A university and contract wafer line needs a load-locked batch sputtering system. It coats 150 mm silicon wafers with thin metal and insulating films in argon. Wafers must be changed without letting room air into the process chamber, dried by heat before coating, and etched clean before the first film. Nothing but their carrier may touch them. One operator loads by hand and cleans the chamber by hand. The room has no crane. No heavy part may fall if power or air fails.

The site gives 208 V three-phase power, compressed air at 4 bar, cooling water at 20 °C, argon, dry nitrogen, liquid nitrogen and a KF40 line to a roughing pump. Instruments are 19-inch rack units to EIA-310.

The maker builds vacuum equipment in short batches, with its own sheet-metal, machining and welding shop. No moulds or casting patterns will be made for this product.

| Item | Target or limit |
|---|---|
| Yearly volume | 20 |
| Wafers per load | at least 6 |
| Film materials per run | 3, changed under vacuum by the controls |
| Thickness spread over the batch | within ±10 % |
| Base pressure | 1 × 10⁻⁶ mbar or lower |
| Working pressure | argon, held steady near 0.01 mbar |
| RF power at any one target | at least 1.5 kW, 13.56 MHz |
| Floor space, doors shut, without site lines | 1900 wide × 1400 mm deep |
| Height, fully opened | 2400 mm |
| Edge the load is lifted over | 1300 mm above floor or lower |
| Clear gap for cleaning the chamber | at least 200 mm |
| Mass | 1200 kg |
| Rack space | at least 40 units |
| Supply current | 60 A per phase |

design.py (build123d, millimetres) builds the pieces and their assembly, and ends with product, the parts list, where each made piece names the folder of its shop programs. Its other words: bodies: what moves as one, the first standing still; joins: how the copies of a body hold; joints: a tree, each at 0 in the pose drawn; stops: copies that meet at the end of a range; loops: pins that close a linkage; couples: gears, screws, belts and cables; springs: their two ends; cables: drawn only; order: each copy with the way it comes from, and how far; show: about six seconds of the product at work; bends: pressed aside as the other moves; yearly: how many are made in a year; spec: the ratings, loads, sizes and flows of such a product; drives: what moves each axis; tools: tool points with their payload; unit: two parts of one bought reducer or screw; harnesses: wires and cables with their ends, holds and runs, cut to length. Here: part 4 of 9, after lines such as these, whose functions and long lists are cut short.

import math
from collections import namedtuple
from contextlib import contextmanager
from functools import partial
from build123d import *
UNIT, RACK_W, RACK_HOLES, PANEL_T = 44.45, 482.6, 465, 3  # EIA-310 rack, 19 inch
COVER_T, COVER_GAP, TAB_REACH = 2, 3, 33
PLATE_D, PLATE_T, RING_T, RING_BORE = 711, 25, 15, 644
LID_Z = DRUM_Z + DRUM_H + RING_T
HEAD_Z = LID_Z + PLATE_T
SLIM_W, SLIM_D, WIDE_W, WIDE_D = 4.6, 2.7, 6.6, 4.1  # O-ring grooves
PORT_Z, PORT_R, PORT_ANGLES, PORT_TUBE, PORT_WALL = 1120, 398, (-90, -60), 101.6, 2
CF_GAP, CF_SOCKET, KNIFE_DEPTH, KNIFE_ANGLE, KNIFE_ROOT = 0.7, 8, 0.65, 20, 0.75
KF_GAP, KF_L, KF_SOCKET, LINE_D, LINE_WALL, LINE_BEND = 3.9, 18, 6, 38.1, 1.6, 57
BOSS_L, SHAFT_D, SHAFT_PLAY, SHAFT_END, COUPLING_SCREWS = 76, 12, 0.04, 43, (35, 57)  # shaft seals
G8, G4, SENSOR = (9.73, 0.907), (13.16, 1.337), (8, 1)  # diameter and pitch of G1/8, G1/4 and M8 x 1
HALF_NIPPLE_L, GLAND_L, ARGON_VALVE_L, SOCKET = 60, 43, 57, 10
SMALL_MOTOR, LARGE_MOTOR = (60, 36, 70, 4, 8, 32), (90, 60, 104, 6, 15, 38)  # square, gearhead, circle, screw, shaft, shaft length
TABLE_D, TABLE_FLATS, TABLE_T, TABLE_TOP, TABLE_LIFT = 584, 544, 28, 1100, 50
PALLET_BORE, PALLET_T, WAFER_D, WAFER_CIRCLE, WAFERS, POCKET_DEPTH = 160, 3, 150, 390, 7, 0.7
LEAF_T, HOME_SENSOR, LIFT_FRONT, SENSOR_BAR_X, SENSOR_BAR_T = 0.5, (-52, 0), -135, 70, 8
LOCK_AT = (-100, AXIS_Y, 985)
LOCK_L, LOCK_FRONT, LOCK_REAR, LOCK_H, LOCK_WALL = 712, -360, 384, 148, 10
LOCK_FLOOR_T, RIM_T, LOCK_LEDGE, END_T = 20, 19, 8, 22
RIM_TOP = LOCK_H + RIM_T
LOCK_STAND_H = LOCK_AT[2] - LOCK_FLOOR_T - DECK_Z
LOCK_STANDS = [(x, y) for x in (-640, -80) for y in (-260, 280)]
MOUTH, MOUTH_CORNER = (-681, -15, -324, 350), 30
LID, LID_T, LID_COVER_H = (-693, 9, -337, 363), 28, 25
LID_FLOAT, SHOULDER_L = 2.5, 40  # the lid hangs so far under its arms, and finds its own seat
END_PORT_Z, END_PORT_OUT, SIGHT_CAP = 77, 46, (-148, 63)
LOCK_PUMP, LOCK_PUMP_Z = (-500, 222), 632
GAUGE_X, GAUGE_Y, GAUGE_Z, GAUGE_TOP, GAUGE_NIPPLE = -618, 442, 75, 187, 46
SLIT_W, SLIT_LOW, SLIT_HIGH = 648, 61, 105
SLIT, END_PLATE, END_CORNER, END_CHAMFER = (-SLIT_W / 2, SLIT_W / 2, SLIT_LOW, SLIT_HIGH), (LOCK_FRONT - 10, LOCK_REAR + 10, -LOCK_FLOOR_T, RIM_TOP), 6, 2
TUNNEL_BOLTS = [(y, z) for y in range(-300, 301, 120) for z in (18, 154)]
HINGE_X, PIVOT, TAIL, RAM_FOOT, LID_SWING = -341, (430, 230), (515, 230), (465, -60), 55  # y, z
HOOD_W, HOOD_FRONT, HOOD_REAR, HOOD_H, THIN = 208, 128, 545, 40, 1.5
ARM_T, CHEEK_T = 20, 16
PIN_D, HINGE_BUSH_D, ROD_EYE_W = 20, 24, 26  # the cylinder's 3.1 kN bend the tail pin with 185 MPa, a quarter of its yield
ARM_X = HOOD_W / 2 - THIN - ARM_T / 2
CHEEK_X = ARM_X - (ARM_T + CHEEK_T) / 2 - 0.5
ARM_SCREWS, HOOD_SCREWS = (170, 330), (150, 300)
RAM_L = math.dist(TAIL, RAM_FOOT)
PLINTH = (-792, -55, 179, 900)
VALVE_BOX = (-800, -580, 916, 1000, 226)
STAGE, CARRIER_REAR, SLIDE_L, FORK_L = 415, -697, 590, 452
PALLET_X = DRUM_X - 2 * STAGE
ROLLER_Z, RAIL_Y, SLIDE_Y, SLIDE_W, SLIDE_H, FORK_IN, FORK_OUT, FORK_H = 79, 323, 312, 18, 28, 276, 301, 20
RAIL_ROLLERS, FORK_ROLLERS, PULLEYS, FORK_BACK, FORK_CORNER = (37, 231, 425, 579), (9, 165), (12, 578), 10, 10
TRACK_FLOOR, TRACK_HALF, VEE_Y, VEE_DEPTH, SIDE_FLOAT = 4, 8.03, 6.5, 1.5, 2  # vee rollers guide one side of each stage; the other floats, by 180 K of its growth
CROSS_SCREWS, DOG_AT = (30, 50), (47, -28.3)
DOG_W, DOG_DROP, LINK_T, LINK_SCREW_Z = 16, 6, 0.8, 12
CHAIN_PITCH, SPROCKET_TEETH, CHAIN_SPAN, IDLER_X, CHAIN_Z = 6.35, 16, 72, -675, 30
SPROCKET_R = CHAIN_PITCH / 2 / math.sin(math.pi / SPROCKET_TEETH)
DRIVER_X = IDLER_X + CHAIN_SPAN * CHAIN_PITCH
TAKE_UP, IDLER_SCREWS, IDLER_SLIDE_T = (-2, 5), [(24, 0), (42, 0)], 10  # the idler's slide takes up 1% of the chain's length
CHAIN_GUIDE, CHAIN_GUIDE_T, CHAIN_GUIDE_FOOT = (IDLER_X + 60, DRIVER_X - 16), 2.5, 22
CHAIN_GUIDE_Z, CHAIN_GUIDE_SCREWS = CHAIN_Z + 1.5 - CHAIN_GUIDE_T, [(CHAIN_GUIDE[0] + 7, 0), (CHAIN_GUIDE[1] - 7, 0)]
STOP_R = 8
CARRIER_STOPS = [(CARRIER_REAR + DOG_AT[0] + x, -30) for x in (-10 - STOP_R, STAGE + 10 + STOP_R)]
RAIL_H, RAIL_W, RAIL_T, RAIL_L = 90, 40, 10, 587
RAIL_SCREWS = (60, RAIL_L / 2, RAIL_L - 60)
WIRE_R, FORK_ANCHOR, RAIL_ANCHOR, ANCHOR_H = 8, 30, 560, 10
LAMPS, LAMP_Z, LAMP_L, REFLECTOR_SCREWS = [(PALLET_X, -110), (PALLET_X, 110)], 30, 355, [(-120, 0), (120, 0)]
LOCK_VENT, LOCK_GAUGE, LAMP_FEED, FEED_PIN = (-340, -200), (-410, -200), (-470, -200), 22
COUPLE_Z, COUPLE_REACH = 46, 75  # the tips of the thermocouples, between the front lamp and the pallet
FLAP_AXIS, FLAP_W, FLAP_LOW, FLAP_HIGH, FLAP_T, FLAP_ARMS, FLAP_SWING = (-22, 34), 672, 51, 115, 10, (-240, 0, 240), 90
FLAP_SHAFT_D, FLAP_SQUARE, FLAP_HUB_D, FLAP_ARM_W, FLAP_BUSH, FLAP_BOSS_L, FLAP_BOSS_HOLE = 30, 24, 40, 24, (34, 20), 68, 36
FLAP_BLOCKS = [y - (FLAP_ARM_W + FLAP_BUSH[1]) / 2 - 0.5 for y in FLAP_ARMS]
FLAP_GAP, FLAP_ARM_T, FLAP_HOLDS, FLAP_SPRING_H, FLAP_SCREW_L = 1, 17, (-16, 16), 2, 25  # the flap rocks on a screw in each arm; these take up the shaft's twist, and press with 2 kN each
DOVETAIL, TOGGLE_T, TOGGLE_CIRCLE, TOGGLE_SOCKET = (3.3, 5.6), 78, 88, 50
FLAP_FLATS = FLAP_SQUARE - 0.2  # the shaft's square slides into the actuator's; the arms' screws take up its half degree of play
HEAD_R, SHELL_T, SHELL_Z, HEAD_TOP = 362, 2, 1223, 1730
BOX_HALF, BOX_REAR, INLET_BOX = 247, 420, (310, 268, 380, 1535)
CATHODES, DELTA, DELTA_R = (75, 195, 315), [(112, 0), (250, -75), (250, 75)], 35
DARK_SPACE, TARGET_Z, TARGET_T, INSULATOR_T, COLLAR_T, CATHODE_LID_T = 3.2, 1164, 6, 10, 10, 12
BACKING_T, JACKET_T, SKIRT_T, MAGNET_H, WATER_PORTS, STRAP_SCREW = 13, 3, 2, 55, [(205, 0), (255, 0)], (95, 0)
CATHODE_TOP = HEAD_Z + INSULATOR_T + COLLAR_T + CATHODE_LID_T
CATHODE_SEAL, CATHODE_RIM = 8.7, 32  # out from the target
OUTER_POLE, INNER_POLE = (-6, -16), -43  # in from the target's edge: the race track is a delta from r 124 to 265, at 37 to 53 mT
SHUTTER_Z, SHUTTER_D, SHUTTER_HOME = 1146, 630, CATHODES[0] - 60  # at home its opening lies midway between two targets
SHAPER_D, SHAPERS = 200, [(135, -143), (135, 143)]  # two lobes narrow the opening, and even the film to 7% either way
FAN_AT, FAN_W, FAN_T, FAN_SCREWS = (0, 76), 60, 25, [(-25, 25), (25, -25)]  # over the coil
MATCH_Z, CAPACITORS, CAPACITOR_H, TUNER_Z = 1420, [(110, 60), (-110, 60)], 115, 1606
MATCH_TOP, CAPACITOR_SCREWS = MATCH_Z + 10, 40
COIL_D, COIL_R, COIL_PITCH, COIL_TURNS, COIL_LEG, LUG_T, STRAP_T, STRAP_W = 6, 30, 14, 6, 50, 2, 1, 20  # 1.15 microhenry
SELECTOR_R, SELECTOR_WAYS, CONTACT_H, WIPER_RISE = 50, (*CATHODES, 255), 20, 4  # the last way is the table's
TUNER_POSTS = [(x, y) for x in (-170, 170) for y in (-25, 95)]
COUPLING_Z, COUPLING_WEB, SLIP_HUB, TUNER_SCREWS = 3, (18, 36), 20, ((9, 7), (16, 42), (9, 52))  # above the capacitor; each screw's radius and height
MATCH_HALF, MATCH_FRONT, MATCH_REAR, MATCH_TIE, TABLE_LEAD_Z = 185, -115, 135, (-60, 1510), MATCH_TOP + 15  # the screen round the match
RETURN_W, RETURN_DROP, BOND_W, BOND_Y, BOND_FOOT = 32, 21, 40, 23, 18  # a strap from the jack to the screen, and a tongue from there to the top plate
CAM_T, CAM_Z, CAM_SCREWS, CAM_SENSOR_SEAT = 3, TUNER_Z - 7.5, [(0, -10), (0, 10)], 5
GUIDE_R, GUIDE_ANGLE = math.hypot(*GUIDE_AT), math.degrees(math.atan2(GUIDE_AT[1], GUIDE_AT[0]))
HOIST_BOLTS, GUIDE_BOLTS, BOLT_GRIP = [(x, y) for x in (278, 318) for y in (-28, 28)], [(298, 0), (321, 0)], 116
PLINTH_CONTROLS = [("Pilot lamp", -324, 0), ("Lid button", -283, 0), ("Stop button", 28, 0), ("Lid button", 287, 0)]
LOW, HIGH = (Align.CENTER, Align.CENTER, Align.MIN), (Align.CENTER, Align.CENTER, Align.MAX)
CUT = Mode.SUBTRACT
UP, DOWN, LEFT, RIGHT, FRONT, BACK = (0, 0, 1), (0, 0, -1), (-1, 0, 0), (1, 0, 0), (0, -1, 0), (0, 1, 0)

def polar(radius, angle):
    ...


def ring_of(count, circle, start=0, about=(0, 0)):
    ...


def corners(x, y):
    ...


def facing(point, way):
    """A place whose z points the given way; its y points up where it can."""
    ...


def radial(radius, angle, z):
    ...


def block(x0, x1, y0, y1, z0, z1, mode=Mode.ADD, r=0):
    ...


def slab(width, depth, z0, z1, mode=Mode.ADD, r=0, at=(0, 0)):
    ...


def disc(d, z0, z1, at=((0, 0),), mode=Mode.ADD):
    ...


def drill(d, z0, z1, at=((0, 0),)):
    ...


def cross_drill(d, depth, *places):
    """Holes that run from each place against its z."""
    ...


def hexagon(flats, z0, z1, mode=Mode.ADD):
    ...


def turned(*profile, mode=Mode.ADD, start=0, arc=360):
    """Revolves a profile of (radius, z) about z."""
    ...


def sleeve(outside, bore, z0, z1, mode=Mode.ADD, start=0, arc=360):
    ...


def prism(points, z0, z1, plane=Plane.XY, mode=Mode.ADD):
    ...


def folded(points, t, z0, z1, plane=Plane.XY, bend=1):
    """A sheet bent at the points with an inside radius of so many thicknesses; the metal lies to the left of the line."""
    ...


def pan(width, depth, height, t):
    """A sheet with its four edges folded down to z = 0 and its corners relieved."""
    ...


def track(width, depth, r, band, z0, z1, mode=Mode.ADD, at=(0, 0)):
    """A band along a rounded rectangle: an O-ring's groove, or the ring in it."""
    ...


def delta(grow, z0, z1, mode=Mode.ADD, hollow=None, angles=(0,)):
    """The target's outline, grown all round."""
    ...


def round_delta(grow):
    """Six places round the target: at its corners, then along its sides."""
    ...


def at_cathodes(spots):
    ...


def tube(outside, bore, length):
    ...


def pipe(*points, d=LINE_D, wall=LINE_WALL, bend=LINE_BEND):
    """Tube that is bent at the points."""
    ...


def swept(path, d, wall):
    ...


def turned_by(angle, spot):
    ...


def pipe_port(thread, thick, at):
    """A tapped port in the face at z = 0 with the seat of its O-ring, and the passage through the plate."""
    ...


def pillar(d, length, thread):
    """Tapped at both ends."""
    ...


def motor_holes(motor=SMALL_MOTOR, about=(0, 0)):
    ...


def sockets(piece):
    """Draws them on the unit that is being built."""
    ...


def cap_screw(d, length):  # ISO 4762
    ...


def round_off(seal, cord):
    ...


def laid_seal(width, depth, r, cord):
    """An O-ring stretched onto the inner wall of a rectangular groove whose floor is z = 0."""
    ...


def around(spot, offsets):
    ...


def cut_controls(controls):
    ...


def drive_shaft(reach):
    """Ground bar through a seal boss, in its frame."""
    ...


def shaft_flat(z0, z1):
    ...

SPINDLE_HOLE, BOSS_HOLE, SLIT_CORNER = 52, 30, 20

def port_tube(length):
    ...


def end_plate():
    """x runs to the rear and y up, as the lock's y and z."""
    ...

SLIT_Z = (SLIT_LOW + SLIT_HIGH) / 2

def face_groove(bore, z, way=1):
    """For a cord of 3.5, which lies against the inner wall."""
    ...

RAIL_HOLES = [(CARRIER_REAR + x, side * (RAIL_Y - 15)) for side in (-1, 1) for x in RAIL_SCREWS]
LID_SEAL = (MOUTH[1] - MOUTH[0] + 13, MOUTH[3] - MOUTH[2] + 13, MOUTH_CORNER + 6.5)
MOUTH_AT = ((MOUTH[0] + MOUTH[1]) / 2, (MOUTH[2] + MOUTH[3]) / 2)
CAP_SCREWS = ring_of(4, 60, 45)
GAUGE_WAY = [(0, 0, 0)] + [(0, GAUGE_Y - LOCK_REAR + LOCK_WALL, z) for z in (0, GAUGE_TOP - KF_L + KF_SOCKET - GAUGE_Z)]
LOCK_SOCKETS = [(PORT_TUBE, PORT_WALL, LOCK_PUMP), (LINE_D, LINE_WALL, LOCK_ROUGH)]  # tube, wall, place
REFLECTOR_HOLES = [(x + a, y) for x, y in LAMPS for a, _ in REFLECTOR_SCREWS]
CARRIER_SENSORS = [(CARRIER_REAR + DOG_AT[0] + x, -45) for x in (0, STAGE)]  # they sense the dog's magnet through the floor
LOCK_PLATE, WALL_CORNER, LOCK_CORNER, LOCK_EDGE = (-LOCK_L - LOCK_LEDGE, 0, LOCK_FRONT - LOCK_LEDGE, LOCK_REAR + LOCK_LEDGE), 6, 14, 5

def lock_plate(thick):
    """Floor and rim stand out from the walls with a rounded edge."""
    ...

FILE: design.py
def make_lock_floor():
    top = LOCK_FLOOR_T
    with BuildPart() as floor:
        add(lock_plate(top))
        for d, wall, at in LOCK_SOCKETS:
            drill(d - 2 * wall, 0, top, [at])
            drill(d + 0.2, 0, SOCKET, [at])
        drill(BOSS_HOLE, 0, top, [(DRIVER_X, 0)])
        drill(25, 0, top, [LAMP_FEED])
        pipe_port(G8, top, [LOCK_VENT, LOCK_GAUGE])
        drill(SENSOR[0], 0, 13, CARRIER_SENSORS)
        drill(10, 0, 16, LOCK_STANDS)
        drill(10, top - 16, top, [(MOUTH_AT[0] + x, y) for x, y in corners(250, 210)])  # for eye bolts
        drill(6, top - 14, top, RAIL_HOLES + CARRIER_STOPS + around((IDLER_X, 0), IDLER_SCREWS))
        drill(4, top - 12, top, REFLECTOR_HOLES + CHAIN_GUIDE_SCREWS)
    return floor.part


def make_lock_rim():
    with BuildPart() as rim:
        add(lock_plate(RIM_T))
        block(*MOUTH, 0, RIM_T, CUT, MOUTH_CORNER)
        track(*LID_SEAL, WIDE_W, RIM_T - WIDE_D, RIM_T, CUT, MOUTH_AT)
    return rim.part


def make_lid_seal():
    return laid_seal(*LID_SEAL, 5.33)


def make_lock_front_wall():  # y up, z outward
    with BuildPart() as wall:
        block(-LOCK_L, 0, 0, LOCK_H, -LOCK_WALL, 0)
        fillet(wall.edges().filter_by(Axis.Y).group_by(Axis.X)[0].sort_by(Axis.Z)[-1], WALL_CORNER)
        drill(30, -LOCK_WALL, 0, [SIGHT_CAP])
        drill(4, -7.5, 0, [(SIGHT_CAP[0] + x, SIGHT_CAP[1] + y) for x, y in CAP_SCREWS])
    return wall.part


def make_lock_rear_wall():  # y up, z inward
    with BuildPart() as wall:
        block(-LOCK_L, 0, 0, LOCK_H, 0, LOCK_WALL)
        drill(FLAP_BOSS_HOLE, 0, LOCK_WALL, [FLAP_AXIS])
        drill(LINE_D + 0.2, 0, LOCK_WALL, [(GAUGE_X, GAUGE_Z)])
    return wall.part


def make_lock_end_wall():  # x to the rear, y up, z inward
    with BuildPart() as wall:
        block(LOCK_FRONT + LOCK_WALL, LOCK_REAR - LOCK_WALL, 0, LOCK_H, 0, LOCK_WALL)
        drill(PORT_TUBE + 0.2, 0, LOCK_WALL, [(0, END_PORT_Z)])
    return wall.part


def make_valve_seat_plate():
    with BuildPart() as flange:
        end_plate()
        chamfer(flange.faces().sort_by(Axis.Z)[-1].outer_wire().edges(), END_CHAMFER)
        drill(8, END_T - 17, END_T, TUNNEL_BOLTS)
    return flange.part


def make_lock_pump_tube():
    return port_tube(LOCK_AT[2] - 10 - LOCK_PUMP_Z - CF_SOCKET)


def make_gauge_elbow():  # origin at the inside of the rear wall
    with BuildPart() as elbow:
        pipe(*GAUGE_WAY)
    return elbow.part


def make_port_cap():
    with BuildPart() as cap:
        disc(74, 0, 20)
        chamfer(cap.edges().group_by(Axis.Z)[-1], 1.5)
        face_groove(40, 0)
        drill(4.5, 0, 20, CAP_SCREWS)
        drill(9, 11, 20, CAP_SCREWS)
    return cap.part


def make_lamp_reflector():  # under the pallet; the lamp's caps lie in the slots of its ends
    x = LAMP_L / 2 - 10
    with BuildPart() as trough:
        folded([(-x, LAMP_Z + 8), (-x, 0), (x, 0), (x, LAMP_Z + 8)], 1, -28, 28, Plane.XZ)
        folded([(-60, 28), (-32, 0), (32, 0), (60, 28)], 1, 6 - x, x - 6, Plane.YZ)
        slab(LAMP_L, 9.2, LAMP_Z - 7.5, LAMP_Z + 8, CUT)
        drill(4.5, 0, 1, REFLECTOR_SCREWS)
    return trough.part


def make_heater_lamp():  # along x
    with BuildPart() as lamp:
        Cylinder(5.5, LAMP_L - 40, rotation=(0, 90, 0))
        for side in (-1, 1):
            slab(20, 9, -7.5, 7.5, at=(side * (LAMP_L / 2 - 10), 0))
            slab(8, 13, -7.5, 7.5, at=(side * (LAMP_L / 2 - 16), 0))
    return lamp.part


def make_lamp_feedthrough():  # welded in; z = 0 is the floor's inner face
    pins = ring_of(2, 12)
    with BuildPart() as feed:
        disc(24.9, -LOCK_FLOOR_T - 8, 0)
        disc(7, -LOCK_FLOOR_T - 23, 8, pins)
        disc(2.4, -LOCK_FLOOR_T - 35, FEED_PIN, pins)
        for x in (-2, 2):  # sheathed thermocouples: one for the controller, one for the limiter
            disc(1.5, 0, COUPLE_Z + 1, [(x, 8)])
            with Locations(facing((x, 8, COUPLE_Z), BACK)):
                Cylinder(0.6, COUPLE_REACH - 8, align=LOW)
    return feed.part


def make_lock_stand():
    return tube(40, 11, LOCK_STAND_H)


PLINTH_H = LOCK_STAND_H - 2
PLINTH_W, PLINTH_X = PLINTH[1] - PLINTH[0], (PLINTH[0] + PLINTH[1]) / 2
PLINTH_SCREWS = corners(PLINTH_W / 2 - 13, 22)


def make_plinth_skirt():  # origin in the middle of its front
    x, deep = PLINTH_W / 2, PLINTH[3] - PLINTH[2] - PANEL_T
    with BuildPart() as skirt:
        folded([(x - 22, 0), (x, 0), (x, deep), (-x, deep), (-x, 0), (22 - x, 0)], COVER_T, 0, PLINTH_H)
        cross_drill(4, COVER_T, *[facing((a, 0, PLINTH_H / 2 + b), FRONT) for a, b in PLINTH_SCREWS])
    return skirt.part


def make_plinth_panel():
    with BuildPart() as panel:
        slab(PLINTH_W, PLINTH_H - 1, -PANEL_T, 0, r=1)
        drill(4.5, -PANEL_T, 0, PLINTH_SCREWS)
        cut_controls(PLINTH_CONTROLS)
    return panel.part


def make_valve_box():  # covers the gauge piping behind the lock; y up, z to the rear
    left, right, front, rear, high = VALVE_BOX
    with BuildPart() as box:
        pan(right - left, high, rear - front, THIN)
        with BuildSketch(Plane.XZ):
            with Locations(((left + right) / 2 - LOCK_AT[0] - GAUGE_X, 0)):
                RectangleRounded(60, 148, 10)
        extrude(amount=-high, mode=CUT)
    return box.part


def pin_lock(spot, way, out):
    """A set screw's place, so far out from a pin of the lid."""
    return level(facing((*spot, 0), way), out)


def make_hinge_cheek():  # x to the rear, y up
    edge, (y, z) = LOCK_REAR + LOCK_LEDGE, PIVOT
    with BuildPart() as cheek:
        prism([(edge, -80), (RAM_FOOT[0] + 20, -80), (RAM_FOOT[0] + 20, -40), (y + 18, 15), (y + 18, z), (y - 18, z), (edge, RIM_TOP)], -CHEEK_T / 2, CHEEK_T / 2)
        disc(36, -CHEEK_T / 2, CHEEK_T / 2, [PIVOT])
        drill(HINGE_BUSH_D, -CHEEK_T, CHEEK_T, [PIVOT])
        drill(PIN_D, -CHEEK_T, CHEEK_T, [RAM_FOOT])
        cross_drill(6, 20, pin_lock(RAM_FOOT, RIGHT, 20))
    return cheek.part


def make_lock_lid():
    with BuildPart() as lid:
        block(*LID, 0, LID_T, r=3)
        drill(8, LID_T - 18, LID_T, [(HINGE_X + side * ARM_X, y) for side in (-1, 1) for y in ARM_SCREWS])
        drill(10, LID_T - 20, LID_T, ring_of(2, 400, 0, LID_AT))  # for eye bolts
    return lid.part


LID_AT = ((LID[0] + LID[1]) / 2, (LID[2] + LID[3]) / 2)
LID_TOP = RIM_TOP + LID_T
HOOD_Z = LID_TOP + LID_COVER_H


def make_lid_cover():
    with BuildPart() as cover:
        pan(LID[1] - LID[0], LID[3] - LID[2], LID_COVER_H - LID_FLOAT, THIN)
        x = HINGE_X - LID_AT[0]
        block(x - HOOD_W / 2 + 1, x + HOOD_W / 2 - 1, HOOD_FRONT + 4 - LID_AT[1], LID[3], 0, LID_COVER_H, CUT)
    return cover.part


def make_arm_hood():
    middle = (HOOD_FRONT + HOOD_REAR) / 2
    with BuildPart() as hood:
        pan(HOOD_W, HOOD_REAR - HOOD_FRONT, HOOD_H, THIN)
        cross_drill(4.5, HOOD_W, *[facing((HOOD_W / 2, y - middle, 8), RIGHT) for y in HOOD_SCREWS])
        slab(34, 10, 0, 14, CUT, at=(0, HOOD_REAR - middle))  # clears the cylinder's rod
    return hood.part


def make_lid_arm():  # x to the rear, y up
    top, under, sole = PIVOT[1] + 20, PIVOT[1] - 20, LID_TOP + LID_FLOAT
    with BuildPart() as arm:
        prism([(HOOD_FRONT + 8, sole), (LID[3], sole), (LID[3] + 37, under), (TAIL[0], under), (TAIL[0], top), (HOOD_FRONT + 8, top)], -ARM_T / 2, ARM_T / 2)
        disc(40, -ARM_T / 2, ARM_T / 2, [TAIL])
        drill(PIN_D, -ARM_T, ARM_T, [PIVOT, TAIL])
        cross_drill(6, 20, *[pin_lock(spot, BACK, 20) for spot in (PIVOT, TAIL)])
        drill(4, -ARM_T, ARM_T, [(y, HOOD_Z + 8) for y in HOOD_SCREWS])
        for d, depth in ((10.5, top - sole), (17, top - LID_TOP - SHOULDER_L)):
            cross_drill(d, depth, *[facing((y, top, 0), BACK) for y in ARM_SCREWS])
    return arm.part


def make_shoulder_screw():  # ISO 7379; its shoulder is tight on the lid at z = 0
    with BuildPart() as screw:
        turned((0, -13), (4, -13), (4, 0), (5, 0), (5, SHOULDER_L), (8, SHOULDER_L), (8, SHOULDER_L + 7), (0, SHOULDER_L + 7))
        hexagon(5, SHOULDER_L + 3, SHOULDER_L + 7, CUT)
    return screw.part


def make_arm_pin():  # a sliding fit; set screws stand in its flats: the arms' in two, or at the cylinder's foot a cheek's in the third
    end, flat = ARM_X + ARM_T / 2 - 0.5, PIN_D / 2 - 1
    with BuildPart() as pin:
        disc(PIN_D - 0.02, -end, end)
        chamfer(pin.edges().filter_by(GeomType.CIRCLE), 1)
        for z in (-ARM_X, ARM_X):
            block(-PIN_D, PIN_D, flat, PIN_D, z - 3.5, z + 3.5, CUT)
        block(flat, PIN_D, -PIN_D, PIN_D, CHEEK_X - 3.5, CHEEK_X + 3.5, CUT)
    return pin.part


def make_hinge_bush():
    return tube(HINGE_BUSH_D, PIN_D + 0.04, CHEEK_T)


def make_lid_cylinder():  # origin in its rear eye
    with BuildPart() as barrel:
        slab(114, 114, 30, 177, r=12)
        slab(2 * CHEEK_X - CHEEK_T - 1, 32, 0, 30)
        Cylinder(16, 2 * CHEEK_X - CHEEK_T - 1, rotation=(0, 90, 0))
        cross_drill(PIN_D + 0.06, 200, facing((100, 0, 0), RIGHT))
        drill(25.1, 140, 177)
        drill(100, 48, 158)
        for z in (39, 168):  # piloted check valves with throttles, screwed into the ports: a burst hose leaves the lid where it is
            block(-9, 9, 57, 75, z - 9, z + 9)
        with Locations(facing((-29, 57, 62), BACK)):  # end lock: a sprung bolt holds the lid open until air is led in to shut it
            Cylinder(15, 28, align=LOW)
        sockets("Lid cylinder")
    return barrel.part


def make_lid_cylinder_rod():  # origin in its eye
    with BuildPart() as rod:
        disc(25, 150 - RAM_L, -12)
        disc(99.9, 125 - RAM_L, 155 - RAM_L)
        Cylinder(18, ROD_EYE_W, rotation=(0, 90, 0))
        cross_drill(PIN_D + 0.06, 40, facing((20, 0, 0), RIGHT))
    return rod.part


# ======================================================================== Flap valve and transport
FLAP_SEAL, TOGGLE_SCREWS = (SLIT_W + 12, SLIT_HIGH - SLIT_LOW + 10, 9), ring_of(4, TOGGLE_CIRCLE, 45)
DOVETAIL_ENDS = corners(FLAP_SEAL[0] / 2 - FLAP_SEAL[2], FLAP_SEAL[1] / 2)  # where the cutter goes in and out


def dovetail(y):
    mouth, floor = DOVETAIL
    return [(y - floor / 2, -SLIM_D), (y + floor / 2, -SLIM_D), (y + mouth / 2, 0), (y - mouth / 2, 0)]


def make_flap():  # its sealing face is z = 0; the cord fills the groove to 81% in the long runs and 79% round the ends
    with BuildPart() as flap:
        slab(FLAP_W, FLAP_HIGH - FLAP_LOW, -FLAP_T, 0, r=10)
        width, depth, r = FLAP_SEAL
        with BuildSketch() as ends:
            RectangleRounded(width + SLIM_W, depth + SLIM_W, r + SLIM_W / 2)
            RectangleRounded(width - SLIM_W, depth - SLIM_W, r - SLIM_W / 2, mode=CUT)
            Rectangle(width - 2 * r, FLAP_W, mode=CUT)
        extrude(ends.sketch, amount=SLIM_D, dir=DOWN, mode=CUT)
        for x, y in DOVETAIL_ENDS[:2]:  # the long runs are undercut, and keep the cord
            prism(dovetail(y), x, -x, Plane.YZ, CUT)
        drill(6, -SLIM_D, 0, DOVETAIL_ENDS)
        drill(4, -FLAP_T, 7.5 - FLAP_T, [(x, y) for x in FLAP_ARMS for y in FLAP_HOLDS])
    return flap.part


def make_flap_seal():
    with BuildPart() as seal:
        track(*FLAP_SEAL, 3.53, 0, 3.53)
        round_off(seal, 3.53)
    return seal.part


FLAP_BACK, FLAP_LEVER, ADJUSTER_L = -FLAP_AXIS[0] - FLAP_T, SLIT_Z - FLAP_AXIS[1], 35


def behind_arm(y):
    """A place on the back of a flap arm, y above the flap's middle."""
    return facing((FLAP_BACK - FLAP_GAP - FLAP_ARM_T, FLAP_LEVER + y, 0), LEFT)


def make_flap_arm():  # y up, on the shaft's axis
    front, r, top = FLAP_BACK - FLAP_GAP, FLAP_HUB_D / 2, 72
    back = front - FLAP_ARM_T
    with BuildPart() as arm:
        with BuildSketch() as outline:
            Polygon(polar(r, 135), (0, 0), (front, 0), (front, top), (back, top), (back, 25), align=None)
            fillet(outline.vertices().sort_by_distance((back, 25))[0], 8)
            Circle(r)
        extrude(amount=FLAP_ARM_W / 2, both=True)
        disc(13, -FLAP_ARM_W, FLAP_ARM_W, [(front + 5.7, 19.8)], CUT)  # relieves the corner, for the cutter
        drill(FLAP_SHAFT_D, -FLAP_ARM_W, FLAP_ARM_W)
        cross_drill(10, FLAP_HUB_D, radial(r, 180, 0))
        cross_drill(8, FLAP_ARM_T, behind_arm(0))
        cross_drill(4.5, FLAP_ARM_T, *map(behind_arm, FLAP_HOLDS))
    return arm.part


def sprung_screw(d, length, *washers):
    """A cap screw with its captive washers, each as diameter and height; z = 0 is the face that bears."""
    z = 0
    with BuildPart() as screw:
        for outside, high in washers:
            disc(outside, z, z + high)
            z += high
        with Locations((0, 0, z)):
            add(cap_screw(d, length))
    return screw.part


def make_flap_screw():  # its disc springs are 2.4 high when free
    return sprung_screw(4, FLAP_SCREW_L, (8, FLAP_SPRING_H))


FLAP_SHAFT_ENDS = (FLAP_BLOCKS[0] - FLAP_BUSH[1] / 2 - 3 - LOCK_REAR, FLAP_BOSS_L + TOGGLE_SOCKET)


def make_flap_shaft():  # in its boss's frame; a cross pin for each arm, and a square for the actuator
    r, (start, end) = (FLAP_SHAFT_D - SHAFT_PLAY) / 2, FLAP_SHAFT_ENDS
    with BuildPart() as shaft:
        turned((0, start), (r - 1, start), (r, start + 3), (r, end), (0, end))
        with Locations(*[radial(FLAP_FLATS / 2, angle, end - TOGGLE_SOCKET / 2) for angle in range(0, 360, 90)]):
            Box(FLAP_SHAFT_D, TOGGLE_SOCKET, 5, align=LOW, mode=CUT)
        cross_drill(10, FLAP_SHAFT_D, *[radial(FLAP_SHAFT_D / 2, 0, y - LOCK_REAR) for y in FLAP_ARMS])
    return shaft.part


FLAP_BOSS_SEALS = (22, 31)


def make_flap_boss():  # on the air side of the rear wall: two O-rings, then a bush
    spigot, bore, seat = FLAP_BOSS_HOLE / 2 - 0.05, FLAP_SHAFT_D / 2 + 0.25, FLAP_BOSS_L - FLAP_BUSH[1]
    with BuildPart() as boss:
        turned((bore, -6), (spigot, -6), (spigot, 0), (21.5, 0), (21.5, FLAP_BOSS_L - 14), (54, FLAP_BOSS_L - 14), (54, FLAP_BOSS_L), (FLAP_BUSH[0] / 2, FLAP_BOSS_L),
               (FLAP_BUSH[0] / 2, seat), (bore, seat))
        for z in FLAP_BOSS_SEALS:
            drill(FLAP_SHAFT_D + 4.2, z - 1.7, z + 1.7)
        drill(9, FLAP_BOSS_L - 14, FLAP_BOSS_L, TOGGLE_SCREWS)
    return boss.part


def make_flap_bush():
    return tube(FLAP_BUSH[0], FLAP_SHAFT_D + 0.06, FLAP_BUSH[1])


def make_flap_actuator():  # an air cylinder turns its hub by a toggle, which stays past centre without air
    with BuildPart() as unit:
        block(-85, 45, -55, 55, 0, TOGGLE_T, r=8)
        block(-290, -85, -48, 30, 2, TOGGLE_T - 2)
        drill(44.1, 0, TOGGLE_SOCKET + 10)
        drill(8, 0, 24, TOGGLE_SCREWS)
        sockets("Flap actuator")
    return unit.part


def make_flap_actuator_shaft():
    with BuildPart() as hub:
        disc(44, 0.5, TOGGLE_SOCKET + 9.9)
        slab(FLAP_SQUARE + 0.04, FLAP_SQUARE + 0.04, 0, TOGGLE_SOCKET, CUT)
    return hub.part


def make_flap_bearing_block():  # y up, on the shaft's axis; stitch-welded to the floor, and reamed in line with the boss
    r, half = FLAP_HUB_D / 2, FLAP_BUSH[1] / 2
    with BuildPart() as piece:
        block(-r, r, -FLAP_AXIS[1], 0, -half, half)
        disc(FLAP_HUB_D, -half, half)
        drill(FLAP_BUSH[0], -half, half)
    return piece.part


def make_shaft_bush():
    return tube(16, SHAFT_D + 0.02, 12)


def make_carrier_rail():  # angle 90 x 40 x 10, drilled from both ends alike so that it serves either side
    toe = RAIL_T - RAIL_W
    with BuildPart() as rail:
        prism([(toe, 0), (RAIL_T, 0), (RAIL_T, RAIL_H), (0, RAIL_H), (0, RAIL_T), (toe, RAIL_T)], 0, RAIL_L, Plane.YZ)
        drill(6.6, 0, RAIL_T, [(x, toe / 2) for x in RAIL_SCREWS])
        cross_drill(5, RAIL_T, *[facing((x, 0, ROLLER_Z), FRONT) for at in RAIL_ROLLERS for x in (at, RAIL_L - at)])
        drill(4, RAIL_H - 9, RAIL_H, [(x, SLIDE_Y + 2 * WIRE_R - RAIL_Y) for x in (RAIL_ANCHOR, RAIL_L - RAIL_ANCHOR)])
    return rail.part

ROLLER_ROOM = RAIL_Y - SLIDE_Y - TRACK_FLOOR  # from a roller's seat to the floor of its track


def make_track_roller():
    end = ROLLER_ROOM - SIDE_FLOAT
    with BuildPart() as roller:
        turned((0, -8), (2.5, -8), (2.5, 0), (4.5, 0), (4.5, 0.5), (8, 0.5), (8, end), (0, end))
        hexagon(3, end - 3, end, CUT)
    return roller.part


def make_vee_roller():
    middle, r = RAIL_Y - SLIDE_Y - VEE_Y, 8 - VEE_DEPTH
    with BuildPart() as roller:
        turned((0, -8), (2.5, -8), (2.5, 0), (4.5, 0), (4.5, middle - 2), (r + 2, middle - 2), (r, middle), (r + 2, middle + 2), (0, middle + 2))
        hexagon(3, middle - 1, middle + 2, CUT)
    return roller.part


VEE_ROOT = TRACK_HALF - VEE_DEPTH + VEE_Y - TRACK_FLOOR  # half the vee track's width at its floor and its mouth


def make_slide_bar():  # a flat track in its rear side; in the front one both flanks are ridges of 90 degrees
    ridge = [(-TRACK_FLOOR, VEE_ROOT), (0.3 - VEE_Y, TRACK_HALF - VEE_DEPTH + 0.3), (-0.3 - VEE_Y, TRACK_HALF - VEE_DEPTH + 0.3), (-SLIDE_W / 2, VEE_ROOT)]
    with BuildPart() as bar:
        block(0, SLIDE_L, -SLIDE_W / 2, SLIDE_W / 2, -SLIDE_H / 2, SLIDE_H / 2)
        block(0, SLIDE_L, TRACK_FLOOR, SLIDE_W, -TRACK_HALF, TRACK_HALF, CUT)
        prism(ridge + [(y, -z) for y, z in ridge[::-1]], 0, SLIDE_L, Plane.YZ, CUT)
        drill(4.5, -SLIDE_H, SLIDE_H, [(x, 0) for x in CROSS_SCREWS])
        drill(4, SLIDE_H / 2 - 10, SLIDE_H, [(x, 0) for x in PULLEYS])
    return bar.part


def make_slide_cross_bar():
    with BuildPart() as bar:
        block(10, 60, -SLIDE_Y - SLIDE_W / 2, SLIDE_Y + SLIDE_W / 2, -12, 0)
        drill(4, -12, 0, [(x, side * SLIDE_Y) for x in CROSS_SCREWS for side in (-1, 1)])
    return bar.part


def make_chain_dog():  # the chain's attachment link is screwed to its side
    with BuildPart() as dog:
        slab(20, DOG_W, 0, ROLLER_Z - SLIDE_H / 2 - 12 - CHAIN_Z + DOG_DROP)
        drill(10.1, 0, 10)
        cross_drill(4, DOG_W, facing((0, DOG_W / 2, DOG_DROP + LINK_SCREW_Z), BACK))
    return dog.part


def make_attachment_link():  # closes the chain; its tab lies on y = 0, and its two pins, inside the chain, are undrawn
    with BuildPart() as link:
        block(-6, 6, 0, LINK_T, -3.95, LINK_SCREW_Z + 5)
        for z in (-3.95, 3.15):
            block(-6, 6, 0, 7, z, z + LINK_T)
        cross_drill(4.1, LINK_T, facing((0, LINK_T, LINK_SCREW_Z), BACK))
    return link.part


def make_dog_magnet():
    with BuildPart() as magnet:
        disc(10, 0, 10)
    return magnet.part


def make_wire_anchor():  # reaches over the slide; a sleeve is crimped on the wire at each side of it
    with BuildPart() as anchor:
        prism([(-5, 0), (5, 0), (5, 5), (WIRE_R + 3, 5), (WIRE_R + 3, ANCHOR_H), (-5, ANCHOR_H)], -6, 6, Plane.YZ)
        drill(4.5, 0, ANCHOR_H)
        cross_drill(2, 12, facing((6, WIRE_R, 7), RIGHT))
    return anchor.part


def make_wire_pulley():
    with BuildPart() as pulley:
        turned((0, -7), (2, -7), (2, 0), (4, 0), (4, 1), (9, 1), (9, 2), (7.5, 3.5), (9, 5), (9, 6), (0, 6))
        hexagon(3, 3.5, 6, CUT)
    return pulley.part


def make_fork():  # milled in one from plate, so that its rollers' seats are true to each other; the pallet's edge lies in its pockets
    with BuildPart() as fork:
        block(0, FORK_L, -FORK_OUT, FORK_OUT, -FORK_H / 2, FORK_H / 2)
        block(FORK_BACK, 2 * FORK_L, -FORK_IN, FORK_IN, -FORK_H, FORK_H, CUT, FORK_CORNER)
        drill(TABLE_D + 1, FORK_H / 2 - PALLET_T, FORK_H, [(PALLET_X - CARRIER_REAR, 0)])
        for side in (-1, 1):
            cross_drill(5, 12, *[facing((x, side * FORK_OUT, 0), (0, side, 0)) for x in FORK_ROLLERS])
            drill(4, FORK_H / 2 - 9, FORK_H / 2, [(FORK_ANCHOR, side * (SLIDE_Y - 2 * WIRE_R))])
    return fork.part


def make_carrier_stop():
    r = (SHAFT_D - 0.06) / 2
    with BuildPart() as stop:
        turned((3.3, 0), (r, 0), (r, CHAIN_Z + 1.6), (STOP_R, CHAIN_Z + 1.6), (STOP_R, 35), (3.3, 35))
    return stop.part


def make_carrier_shaft():
    with BuildPart() as shaft:
        drive_shaft(LOCK_FLOOR_T + CHAIN_Z + 4)
        shaft_flat(-LOCK_FLOOR_T - 21, -LOCK_FLOOR_T - 11)
    return shaft.part


def sprocket(bore):
    """For chain 04C, after ISO 606; the teeth lie about z = 0."""
    seat, flank = 1.75, 25
    root, tip = Vector(polar(seat, 90 + flank)), Vector(polar(4, flank))
    disc(2 * SPROCKET_R + 2.5, -1.4, 1.4)
    with BuildSketch() as gaps:
        with PolarLocations(SPROCKET_R, SPROCKET_TEETH):
            Circle(seat)
            Polygon(*[(p.X, side * p.Y) for p, side in ((root, -1), (root + tip, -1), (root + tip, 1), (root, 1))], align=None)
    extrude(gaps.sketch, amount=2, both=True, mode=CUT)
    disc(23, -20, -1.4)
    drill(bore, -20, 2)


def make_drive_sprocket():
    with BuildPart() as wheel:
        sprocket(SHAFT_D)
        cross_drill(4, 10, radial(12, 0, -14))
    return wheel.part


def make_idler_sprocket():  # its hub stands on the slide
    with BuildPart() as wheel:
        sprocket(SHAFT_D)
    return wheel.part


def make_idler_slide():  # origin under the idler's pin; it is drawn back until the chain is snug, and clamped through its slots
    top = CHAIN_Z + 1.6
    with BuildPart() as slide:
        block(-12, 55, -12, 12, 0, IDLER_SLIDE_T, r=3)
        disc(SHAFT_D - 0.1, IDLER_SLIDE_T, top)
        drill(6, top - 17, top)
        with BuildSketch():
            with Locations(*[(x + sum(TAKE_UP) / 2, y) for x, y in IDLER_SCREWS]):
                SlotCenterToCenter(TAKE_UP[1] - TAKE_UP[0], 6.6)
        extrude(amount=IDLER_SLIDE_T, mode=CUT)
    return slide.part


def make_chain_guide():  # a bridge whose edges reach between the plates of both runs, and carry them level onto the teeth
    (start, end), half = CHAIN_GUIDE, round(SPROCKET_R - 1.8, 1)
    left, right = start + CHAIN_GUIDE_FOOT, end - CHAIN_GUIDE_FOOT
    with BuildPart() as guide:
        folded([(start, 0), (left, 0), (left, CHAIN_GUIDE_Z), (right, CHAIN_GUIDE_Z), (right, 0), (end, 0)], CHAIN_GUIDE_T, -9, 9, Plane.XZ, 2)
        block(left + 8, right - 8, -half, half, CHAIN_GUIDE_Z, CHAIN_GUIDE_Z + CHAIN_GUIDE_T, r=5)
        drill(4.5, 0, CHAIN_GUIDE_T, CHAIN_GUIDE_SCREWS)
    return guide.part


def make_carrier_chain():  # links drawn as two bands
    span = CHAIN_SPAN * CHAIN_PITCH
    rollers = [(k * CHAIN_PITCH, side * SPROCKET_R) for k in range(1, CHAIN_SPAN) for side in (-1, 1)]
    for x, start in ((0, 90), (span, -90)):
        rollers += ring_of(SPROCKET_TEETH, 2 * SPROCKET_R, start, (x, 0))[:SPROCKET_TEETH // 2 + 1]
    with BuildPart() as chain:
        with BuildSketch(Plane.XY.offset(-3.1), Plane.XY.offset(1.55)):
            with Locations((span / 2, 0)):
                SlotCenterToCenter(span, 2 * SPROCKET_R + 6)
                SlotCenterToCenter(span, 2 * SPROCKET_R - 6, mode=CUT)
        extrude(amount=1.55)
        disc(3.3, -1.55, 1.55, rollers)
    return chain.part


# ======================================================================== Head: top plate, cathodes, shutter and match
CAGE_SCREWS, MATCH_POSTS, SHUTTER_SCREWS = ring_of(6, 690), ring_of(3, 430, 15), ring_of(3, 44, 60)
CATHODE_SCREWS, SHIELD_SCREWS = round_delta(23), round_delta(14)[3:]
EARTH_SCREW, JACKET_Z = (CAPACITORS[0][0], CAPACITORS[0][1] - 30), TARGET_Z + TARGET_T + JACKET_T
CONTACTS = [(0, 0)] + [polar(SELECTOR_R, a) for a in SELECTOR_WAYS]
CAM_SENSOR, BOND_SCREWS = polar(SELECTOR_R, CATHODES[2]), [(MATCH_HALF + 11, BOND_Y + y) for y in (-12, 12)]


def on_tuner_edge(way, along):
    """The place of a screw in an edge of the tuner plate, whose underside is z = 0."""
    return facing((way[0] * MATCH_HALF or along, {FRONT: MATCH_FRONT, BACK: MATCH_REAR}.get(way, along), 5), way)


FRONT_SCREEN_SCREWS = [on_tuner_edge(way, at) for way, at in ((LEFT, -25), (FRONT, -100), (FRONT, 100), (RIGHT, -25))]
REAR_SCREEN_SCREWS = [on_tuner_edge(way, at) for way, at in ((LEFT, 30), (BACK, -110), (RIGHT, 30))]
RETURN_X = CAPACITORS[0][0] + 30
RETURN_SCREWS = [on_tuner_edge(BACK, RETURN_X + x) for x in (-9, 9)]


def make_top_plate():
    guide = [turned_by(GUIDE_ANGLE, p) for p in GUIDE_BOLTS]
    with BuildPart() as plate:
        disc(PLATE_D, 0, PLATE_T)
        chamfer(plate.edges().filter_by(GeomType.CIRCLE), 1.5)
        delta(DARK_SPACE, 0, PLATE_T, CUT, angles=CATHODES)
        drill(BOSS_HOLE, 0, PLATE_T)
        drill(6, PLATE_T - 15, PLATE_T, at_cathodes(CATHODE_SCREWS) + CAGE_SCREWS + MATCH_POSTS)
        drill(10, PLATE_T - 19, PLATE_T, HOIST_BOLTS + guide + ring_of(3, 560, CATHODES[0] + 60))  # the last three for eye bolts
        drill(4, 0, 10, at_cathodes(SHIELD_SCREWS))
        drill(4, PLATE_T - 10, PLATE_T, [EARTH_SCREW] + BOND_SCREWS)
    return plate.part


def cathode_groove(z):
    delta(CATHODE_SEAL + SLIM_W, z, z + SLIM_D, CUT, CATHODE_SEAL)


def make_cathode_insulator():  # an O-ring in each face
    with BuildPart() as ring:
        delta(CATHODE_RIM, 0, INSULATOR_T, hollow=0.3)
        for z in (0, INSULATOR_T - SLIM_D):
            cathode_groove(z)
        drill(10, 0, INSULATOR_T, CATHODE_SCREWS)
    return ring.part


def make_cathode_seal():
    with BuildPart() as seal:
        delta(CATHODE_SEAL + 3.5, -0.4, SLIM_D + 0.4, hollow=CATHODE_SEAL)
        round_off(seal, 3.5)
    return seal.part


def make_cathode_collar():
    with BuildPart() as collar:
        delta(CATHODE_RIM, 0, COLLAR_T, hollow=0.05)
        cathode_groove(COLLAR_T - SLIM_D)
        drill(10, 0, COLLAR_T, CATHODE_SCREWS)
    return collar.part


def make_cathode_jacket():  # brazed into the collar and onto the backing plate
    with BuildPart() as jacket:
        delta(0, 0, CATHODE_TOP - CATHODE_LID_T - JACKET_Z, hollow=-JACKET_T)
    return jacket.part


def make_backing_plate():
    with BuildPart() as plate:
        delta(0, 0, JACKET_T)
        delta(-JACKET_T - 0.05, JACKET_T, BACKING_T)
    return plate.part


def make_outer_magnet():  # a closed row of blocks along the target's edge
    with BuildPart() as magnet:
        delta(OUTER_POLE[0], 0, MAGNET_H, hollow=OUTER_POLE[1])
    return magnet.part


def make_inner_magnet():  # a delta of the same area as the outer pole; the water comes down through its bore
    with BuildPart() as magnet:
        with BuildSketch() as pole:
            Polygon(*DELTA, align=None)
            offset(amount=DELTA_R + INNER_POLE, kind=Kind.INTERSECTION)
            fillet(pole.vertices(), 6)
        extrude(amount=MAGNET_H, dir=UP)
        drill(22, 0, MAGNET_H, WATER_PORTS[:1])
    return magnet.part


def make_cathode_lid():  # of magnetic stainless steel: it is the magnets' yoke
    with BuildPart() as lid:
        delta(CATHODE_RIM, 0, CATHODE_LID_T)
        drill(10, 0, CATHODE_LID_T, CATHODE_SCREWS)
        drill(G4[0], 0, CATHODE_LID_T, WATER_PORTS)
        drill(4, CATHODE_LID_T - 9.2, CATHODE_LID_T, [STRAP_SCREW])
    return lid.part


def make_target():  # its back is metallised and soldered to the backing plate with indium: 1.5 kW cross the bond with under 1 K
    with BuildPart() as target:
        delta(0, -TARGET_T, 0)
    return target.part


def make_dark_space_shield():  # hangs from z = 0
    with BuildPart() as shield:
        delta(DARK_SPACE + SKIRT_T, TARGET_Z + 1 - LID_Z, 0, hollow=DARK_SPACE)
    return shield.part


def make_shield_flange():
    with BuildPart() as flange:
        delta(20, -3, 0, hollow=DARK_SPACE + SKIRT_T)
        drill(4.5, -3, 0, SHIELD_SCREWS)
    return flange.part


def make_shutter():
    with BuildPart() as shutter:
        sleeve(SHUTTER_D, SHAFT_D + 1, 0, 2)
        delta(4, 0, 2, CUT, angles=[SHUTTER_HOME])
        disc(SHAPER_D, 0, 2, [turned_by(SHUTTER_HOME, at) for at in SHAPERS])
        drill(4.5, 0, 2, SHUTTER_SCREWS)
    return shutter.part


def make_shutter_hub():
    with BuildPart() as hub:
        turned((SHAFT_D / 2, 0), (28, 0), (28, 8), (11.5, 8), (11.5, 22), (SHAFT_D / 2, 22))
        drill(4, 0, 8, SHUTTER_SCREWS)
        cross_drill(4, 10, radial(12, 0, 14))
    return hub.part


def make_shutter_shaft():
    with BuildPart() as shaft:
        drive_shaft(HEAD_Z - SHUTTER_Z - 2)
        shaft_flat(SHUTTER_Z + 12 - HEAD_Z, SHUTTER_Z + 20 - HEAD_Z)
    return shaft.part


POST_STUD = (6, 1, 11)  # diameter, pitch, length


def make_match_post():  # its stud screws into the top plate
    (d, _, length), high = POST_STUD, MATCH_Z - HEAD_Z
    with BuildPart() as post:
        turned((0, -length), (d / 2 - 0.7, -length), (d / 2, 0.7 - length), (d / 2, -2), (d / 2 - 0.7, -2), (d / 2 - 0.7, 0), (10, 0), (10, high), (0, high))
        drill(d, high - 3 * d, high)
    return post.part


def make_match_shelf():  # insulating, as capacitors and contacts stand on it
    with BuildPart() as shelf:
        disc(460, 0, MATCH_TOP - MATCH_Z)
        drill(6.6, 0, MATCH_TOP - MATCH_Z, MATCH_POSTS + CAPACITORS + TUNER_POSTS + CONTACTS)
        slab(BOND_FOOT + 6, BOND_W + 12, 0, MATCH_TOP - MATCH_Z, CUT, 6, (MATCH_HALF + BOND_FOOT / 2, BOND_Y))
    return shelf.part


def make_vacuum_capacitor():
    with BuildPart() as capacitor:
        disc(55, 0, CAPACITOR_H)
        sleeve(56, 49.5, 35, 69, CUT)
        drill(6, 0, 12)
        drill(5, CAPACITOR_H - 10, CAPACITOR_H, ring_of(4, CAPACITOR_SCREWS))
        drill(6.1, CAPACITOR_H - 20, CAPACITOR_H)
    return capacitor.part


def make_capacitor_shaft():
    with BuildPart() as shaft:
        disc(6, -20, 20)
    return shaft.part


def make_tuner_coupling():  # 18 of solid web, and 36 along its surface, stand off the capacitor's 5 kV
    (low, high), r = COUPLING_WEB, SLIP_HUB / 2
    with BuildPart() as coupling:
        turned((3, 0), (10, 0), (10, high - 6), (r + 6, high - 6), (r + 6, high + 12), (r, high + 12), (r, high), (0, high), (0, low), (3, low))
        cross_drill(4, 10, radial(10, 0, TUNER_SCREWS[0][1]), radial(r + 6, 0, TUNER_SCREWS[1][1]))
    return coupling.part


def make_slip_hub():  # it slips at the capacitor's end stops, where the count is set to zero
    with BuildPart() as hub:
        sleeve(SLIP_HUB - 0.04, SMALL_MOTOR[4], 0, SLIP_HUB)
        sleeve(SLIP_HUB, SLIP_HUB - 2, 12.5, 13, CUT)  # between the driven ring and the collar
        cross_drill(4, 10, radial(SLIP_HUB / 2, 0, TUNER_SCREWS[2][1] - COUPLING_WEB[1]))
    return hub.part


def make_tuner_post():
    return pillar(16, TUNER_Z - MATCH_TOP, 6)


def make_tuner_plate():
    with BuildPart() as plate:
        block(-MATCH_HALF, MATCH_HALF, MATCH_FRONT, MATCH_REAR, 0, 10, r=3)
        cross_drill(4, 10, *FRONT_SCREEN_SCREWS, *REAR_SCREEN_SCREWS, *RETURN_SCREWS)
        drill(SENSOR[0], 0, CAM_SENSOR_SEAT, [CAM_SENSOR])
        drill(20, CAM_SENSOR_SEAT, 10, [CAM_SENSOR])
        drill(6.6, 0, 10, TUNER_POSTS)
        drill(24, 0, 10, CAPACITORS + CONTACTS[:1])
        drill(FAN_W - 4, 0, 10, [FAN_AT])
        drill(4, 0, 10, around(FAN_AT, FAN_SCREWS))
        drill(4, 0, 10, [p for at in CAPACITORS for p in motor_holes(about=at)] + [turned_by(CATHODES[2], p) for p in motor_holes()])
    return plate.part


def make_match_fan():  # blows down over coil and selector at 4 m/s: 70 W warm the coil by 40 K
    with BuildPart() as fan:
        slab(FAN_W, FAN_W, 0, FAN_T, r=4)
        sleeve(FAN_W - 3, 26, 0, FAN_T, CUT)
        slab(FAN_W - 2, 4, 0, 3)
        slab(4, FAN_W - 2, 0, 3)
        drill(4.5, 0, FAN_T, corners(25, 25))
        drill(8, 3, FAN_T, corners(25, 25))
    return fan.part


SCREEN_LOW, TABLE_GLAND = MATCH_TOP - TUNER_Z + 0.5, facing((CONTACTS[-1][0], MATCH_FRONT - THIN, TABLE_LEAD_Z - TUNER_Z), FRONT)


def screen_half(side, end, screws):
    """Bare aluminium, hung from the tuner plate's edges; z = 0 is that plate's underside."""
    x, seam = side * MATCH_HALF, -side * 0.25
    folded([(x, seam), (x, end), (-x, end), (-x, seam)], THIN, SCREEN_LOW, 10)
    cross_drill(4.5, THIN, *[level(at, THIN) for at in screws])


def make_front_match_screen():
    with BuildPart() as screen:
        screen_half(1, MATCH_FRONT, FRONT_SCREEN_SCREWS)
        cross_drill(16.4, THIN, TABLE_GLAND)
        with BuildSketch(Plane(facing((0, MATCH_FRONT, SCREEN_LOW + 45), FRONT))):  # the fan's air leaves here
            with GridLocations(200, 10, 2, 6):
                SlotOverall(70, 4)
        extrude(amount=THIN, mode=CUT)
        with Locations(*[facing((way[0] * MATCH_HALF, MATCH_TIE[0], MATCH_TIE[1] - TUNER_Z), way) for way in (LEFT, RIGHT)]), GridLocations(0, 12, 1, 2):
            Box(8, 4, THIN, align=LOW, mode=CUT)  # a cable is tied to the bridge between them
    return screen.part


def make_rear_match_screen():  # its slot passes down over the input strap, and its wide tongue through the shelf to the top plate
    x, foot = MATCH_HALF, HEAD_Z - TUNER_Z
    with BuildPart() as screen:
        screen_half(-1, MATCH_REAR, REAR_SCREEN_SCREWS + RETURN_SCREWS)
        slab(25, 4 * THIN, SCREEN_LOW, SCREEN_LOW + CAPACITOR_H + 8, CUT, at=(CAPACITORS[0][0], MATCH_REAR))
        folded([(x, SCREEN_LOW), (x, foot), (x + BOND_FOOT, foot)], THIN, -BOND_Y - BOND_W / 2, BOND_W / 2 - BOND_Y, Plane.XZ)
        drill(4.5, foot, foot + THIN, BOND_SCREWS)
    return screen.part


# The RF path: jack, input strap, load capacitor (and from it the earth strap), coil, tune capacitor, common strap, selector, cathode strap.
# The return: top plate, screen and tuner plate, return strap, the jack's nut
def make_match_coil():  # about z, with a straight leg at each end
    with BuildPart() as coil:
        with BuildLine() as winding:
            Helix(COIL_PITCH, COIL_TURNS * COIL_PITCH, COIL_R)
        swept(winding.wire(), COIL_D, 1)
        for end, way in zip(coil.faces().filter_by(GeomType.PLANE).sort_by(Axis.Z), (FRONT, BACK)):
            extrude(end, amount=COIL_LEG, dir=way)
    return coil.part


def make_coil_lug():  # origin on the capacitor's axis
    with BuildPart() as lug:
        prism([(-13, 8), (-40, 8), (-74, -22), (-74, -COIL_LEG), (-58, -COIL_LEG), (-13, -8)], 0, LUG_T)
        fillet(lug.edges().filter_by(Axis.Z), 2)
        drill(5.5, 0, LUG_T, [(-CAPACITOR_SCREWS / 2, 0)])
    return lug.part


def strap(run, drop):
    """From a screw under the shelf at the origin, along x and down to a screw M4."""
    with BuildPart() as piece:
        folded([(run + 9, STRAP_T - drop), (run - 14, STRAP_T - drop), (run - 14, 0), (-10, 0)], STRAP_T, -STRAP_W / 2, STRAP_W / 2, Plane.XZ)
        drill(6.6, -STRAP_T, 0)
        drill(4.8, -drop, STRAP_T - drop, [(run, 0)])
    return piece.part


def make_cathode_strap():
    return strap(STRAP_SCREW[0] - SELECTOR_R, MATCH_Z - CATHODE_TOP)


def make_earth_strap():
    return strap(CAPACITORS[0][1] - EARTH_SCREW[1], MATCH_Z - HEAD_Z)


def make_common_strap():
    x, y = CAPACITORS[1]
    with BuildPart() as piece:
        with BuildSketch():
            SlotCenterPoint((x / 2, y / 2), (x, y), STRAP_W)
        extrude(amount=-STRAP_T)
        drill(6.6, -STRAP_T, 0, [(0, 0), (x, y)])
    return piece.part


JACK_PIN = 28


def make_input_strap():  # in the chamber's frame, up from the load capacitor's top
    (x, y), half, pin = CAPACITORS[0], 6.5, INLET_BOX[0] - JACK_PIN
    jack = RF_JACK[1] - MATCH_TOP - CAPACITOR_H
    high = jack - 12
    with BuildPart() as piece:
        folded([(y + 13, 0), (MATCH_REAR + 15, 0), (MATCH_REAR + 15, high), (RF_JACK[0] + half, high)], STRAP_T, x - half, x + half, Plane.YZ)
        folded([(x, high), (pin, high), (pin, jack + 7)], STRAP_T, -RF_JACK[0] - half, half - RF_JACK[0], Plane.XZ)
        drill(5.5, 0, STRAP_T, [(x, y + CAPACITOR_SCREWS / 2)])
        cross_drill(4.5, STRAP_T, facing((pin, RF_JACK[0], jack), RIGHT))
    return piece.part


def make_return_strap():  # runs beside the input strap, from the screen to under the jack's nut; z = 0 is the tuner plate's underside
    x, y, wall, half = RETURN_X, MATCH_REAR + THIN + STRAP_T, INLET_BOX[0] - SHELL_T, RETURN_W / 2
    jack = RF_JACK[1] - TUNER_Z
    high = jack - RETURN_DROP
    with BuildPart() as strip:
        folded([(y, -4), (y, high), (RF_JACK[0] + half, high)], STRAP_T, x - half, x + half, Plane.YZ)
        folded([(x, high), (wall, high), (wall, jack + 15)], STRAP_T, -RF_JACK[0] - half, half - RF_JACK[0], Plane.XZ)
        cross_drill(4.5, STRAP_T, *[level(at, THIN + STRAP_T) for at in RETURN_SCREWS])
        cross_drill(16.4, STRAP_T, facing((wall, RF_JACK[0], jack), RIGHT))
    return strip.part


def make_selector_contact():
    with BuildPart() as contact:
        turned((0, 0), (10, 0), (10, CONTACT_H - 1.5), (6, CONTACT_H), (0, CONTACT_H))
        drill(6, 0, 14)
    return contact.part


WIPER_Z, WIPER_SCREWS, SELECTOR_SCREW_Z = MATCH_TOP + CONTACT_H + WIPER_RISE, [(SELECTOR_R / 2, y) for y in (-7, 7)], TUNER_Z - 15


def make_selector_wiper():  # bridges the middle contact and one of the ring; each leg is bent further than it sits, and presses with 15 N
    leg = [(8, 0), (21, -WIPER_RISE), (32, -WIPER_RISE)]
    with BuildPart() as wiper:
        folded([(SELECTOR_R / 2 + side * x, z) for side in (-1, 1) for x, z in leg[::side]], LEAF_T, -12, 12, Plane.XZ, 2)
        drill(4.5, 0, LEAF_T, WIPER_SCREWS)
    return wiper.part
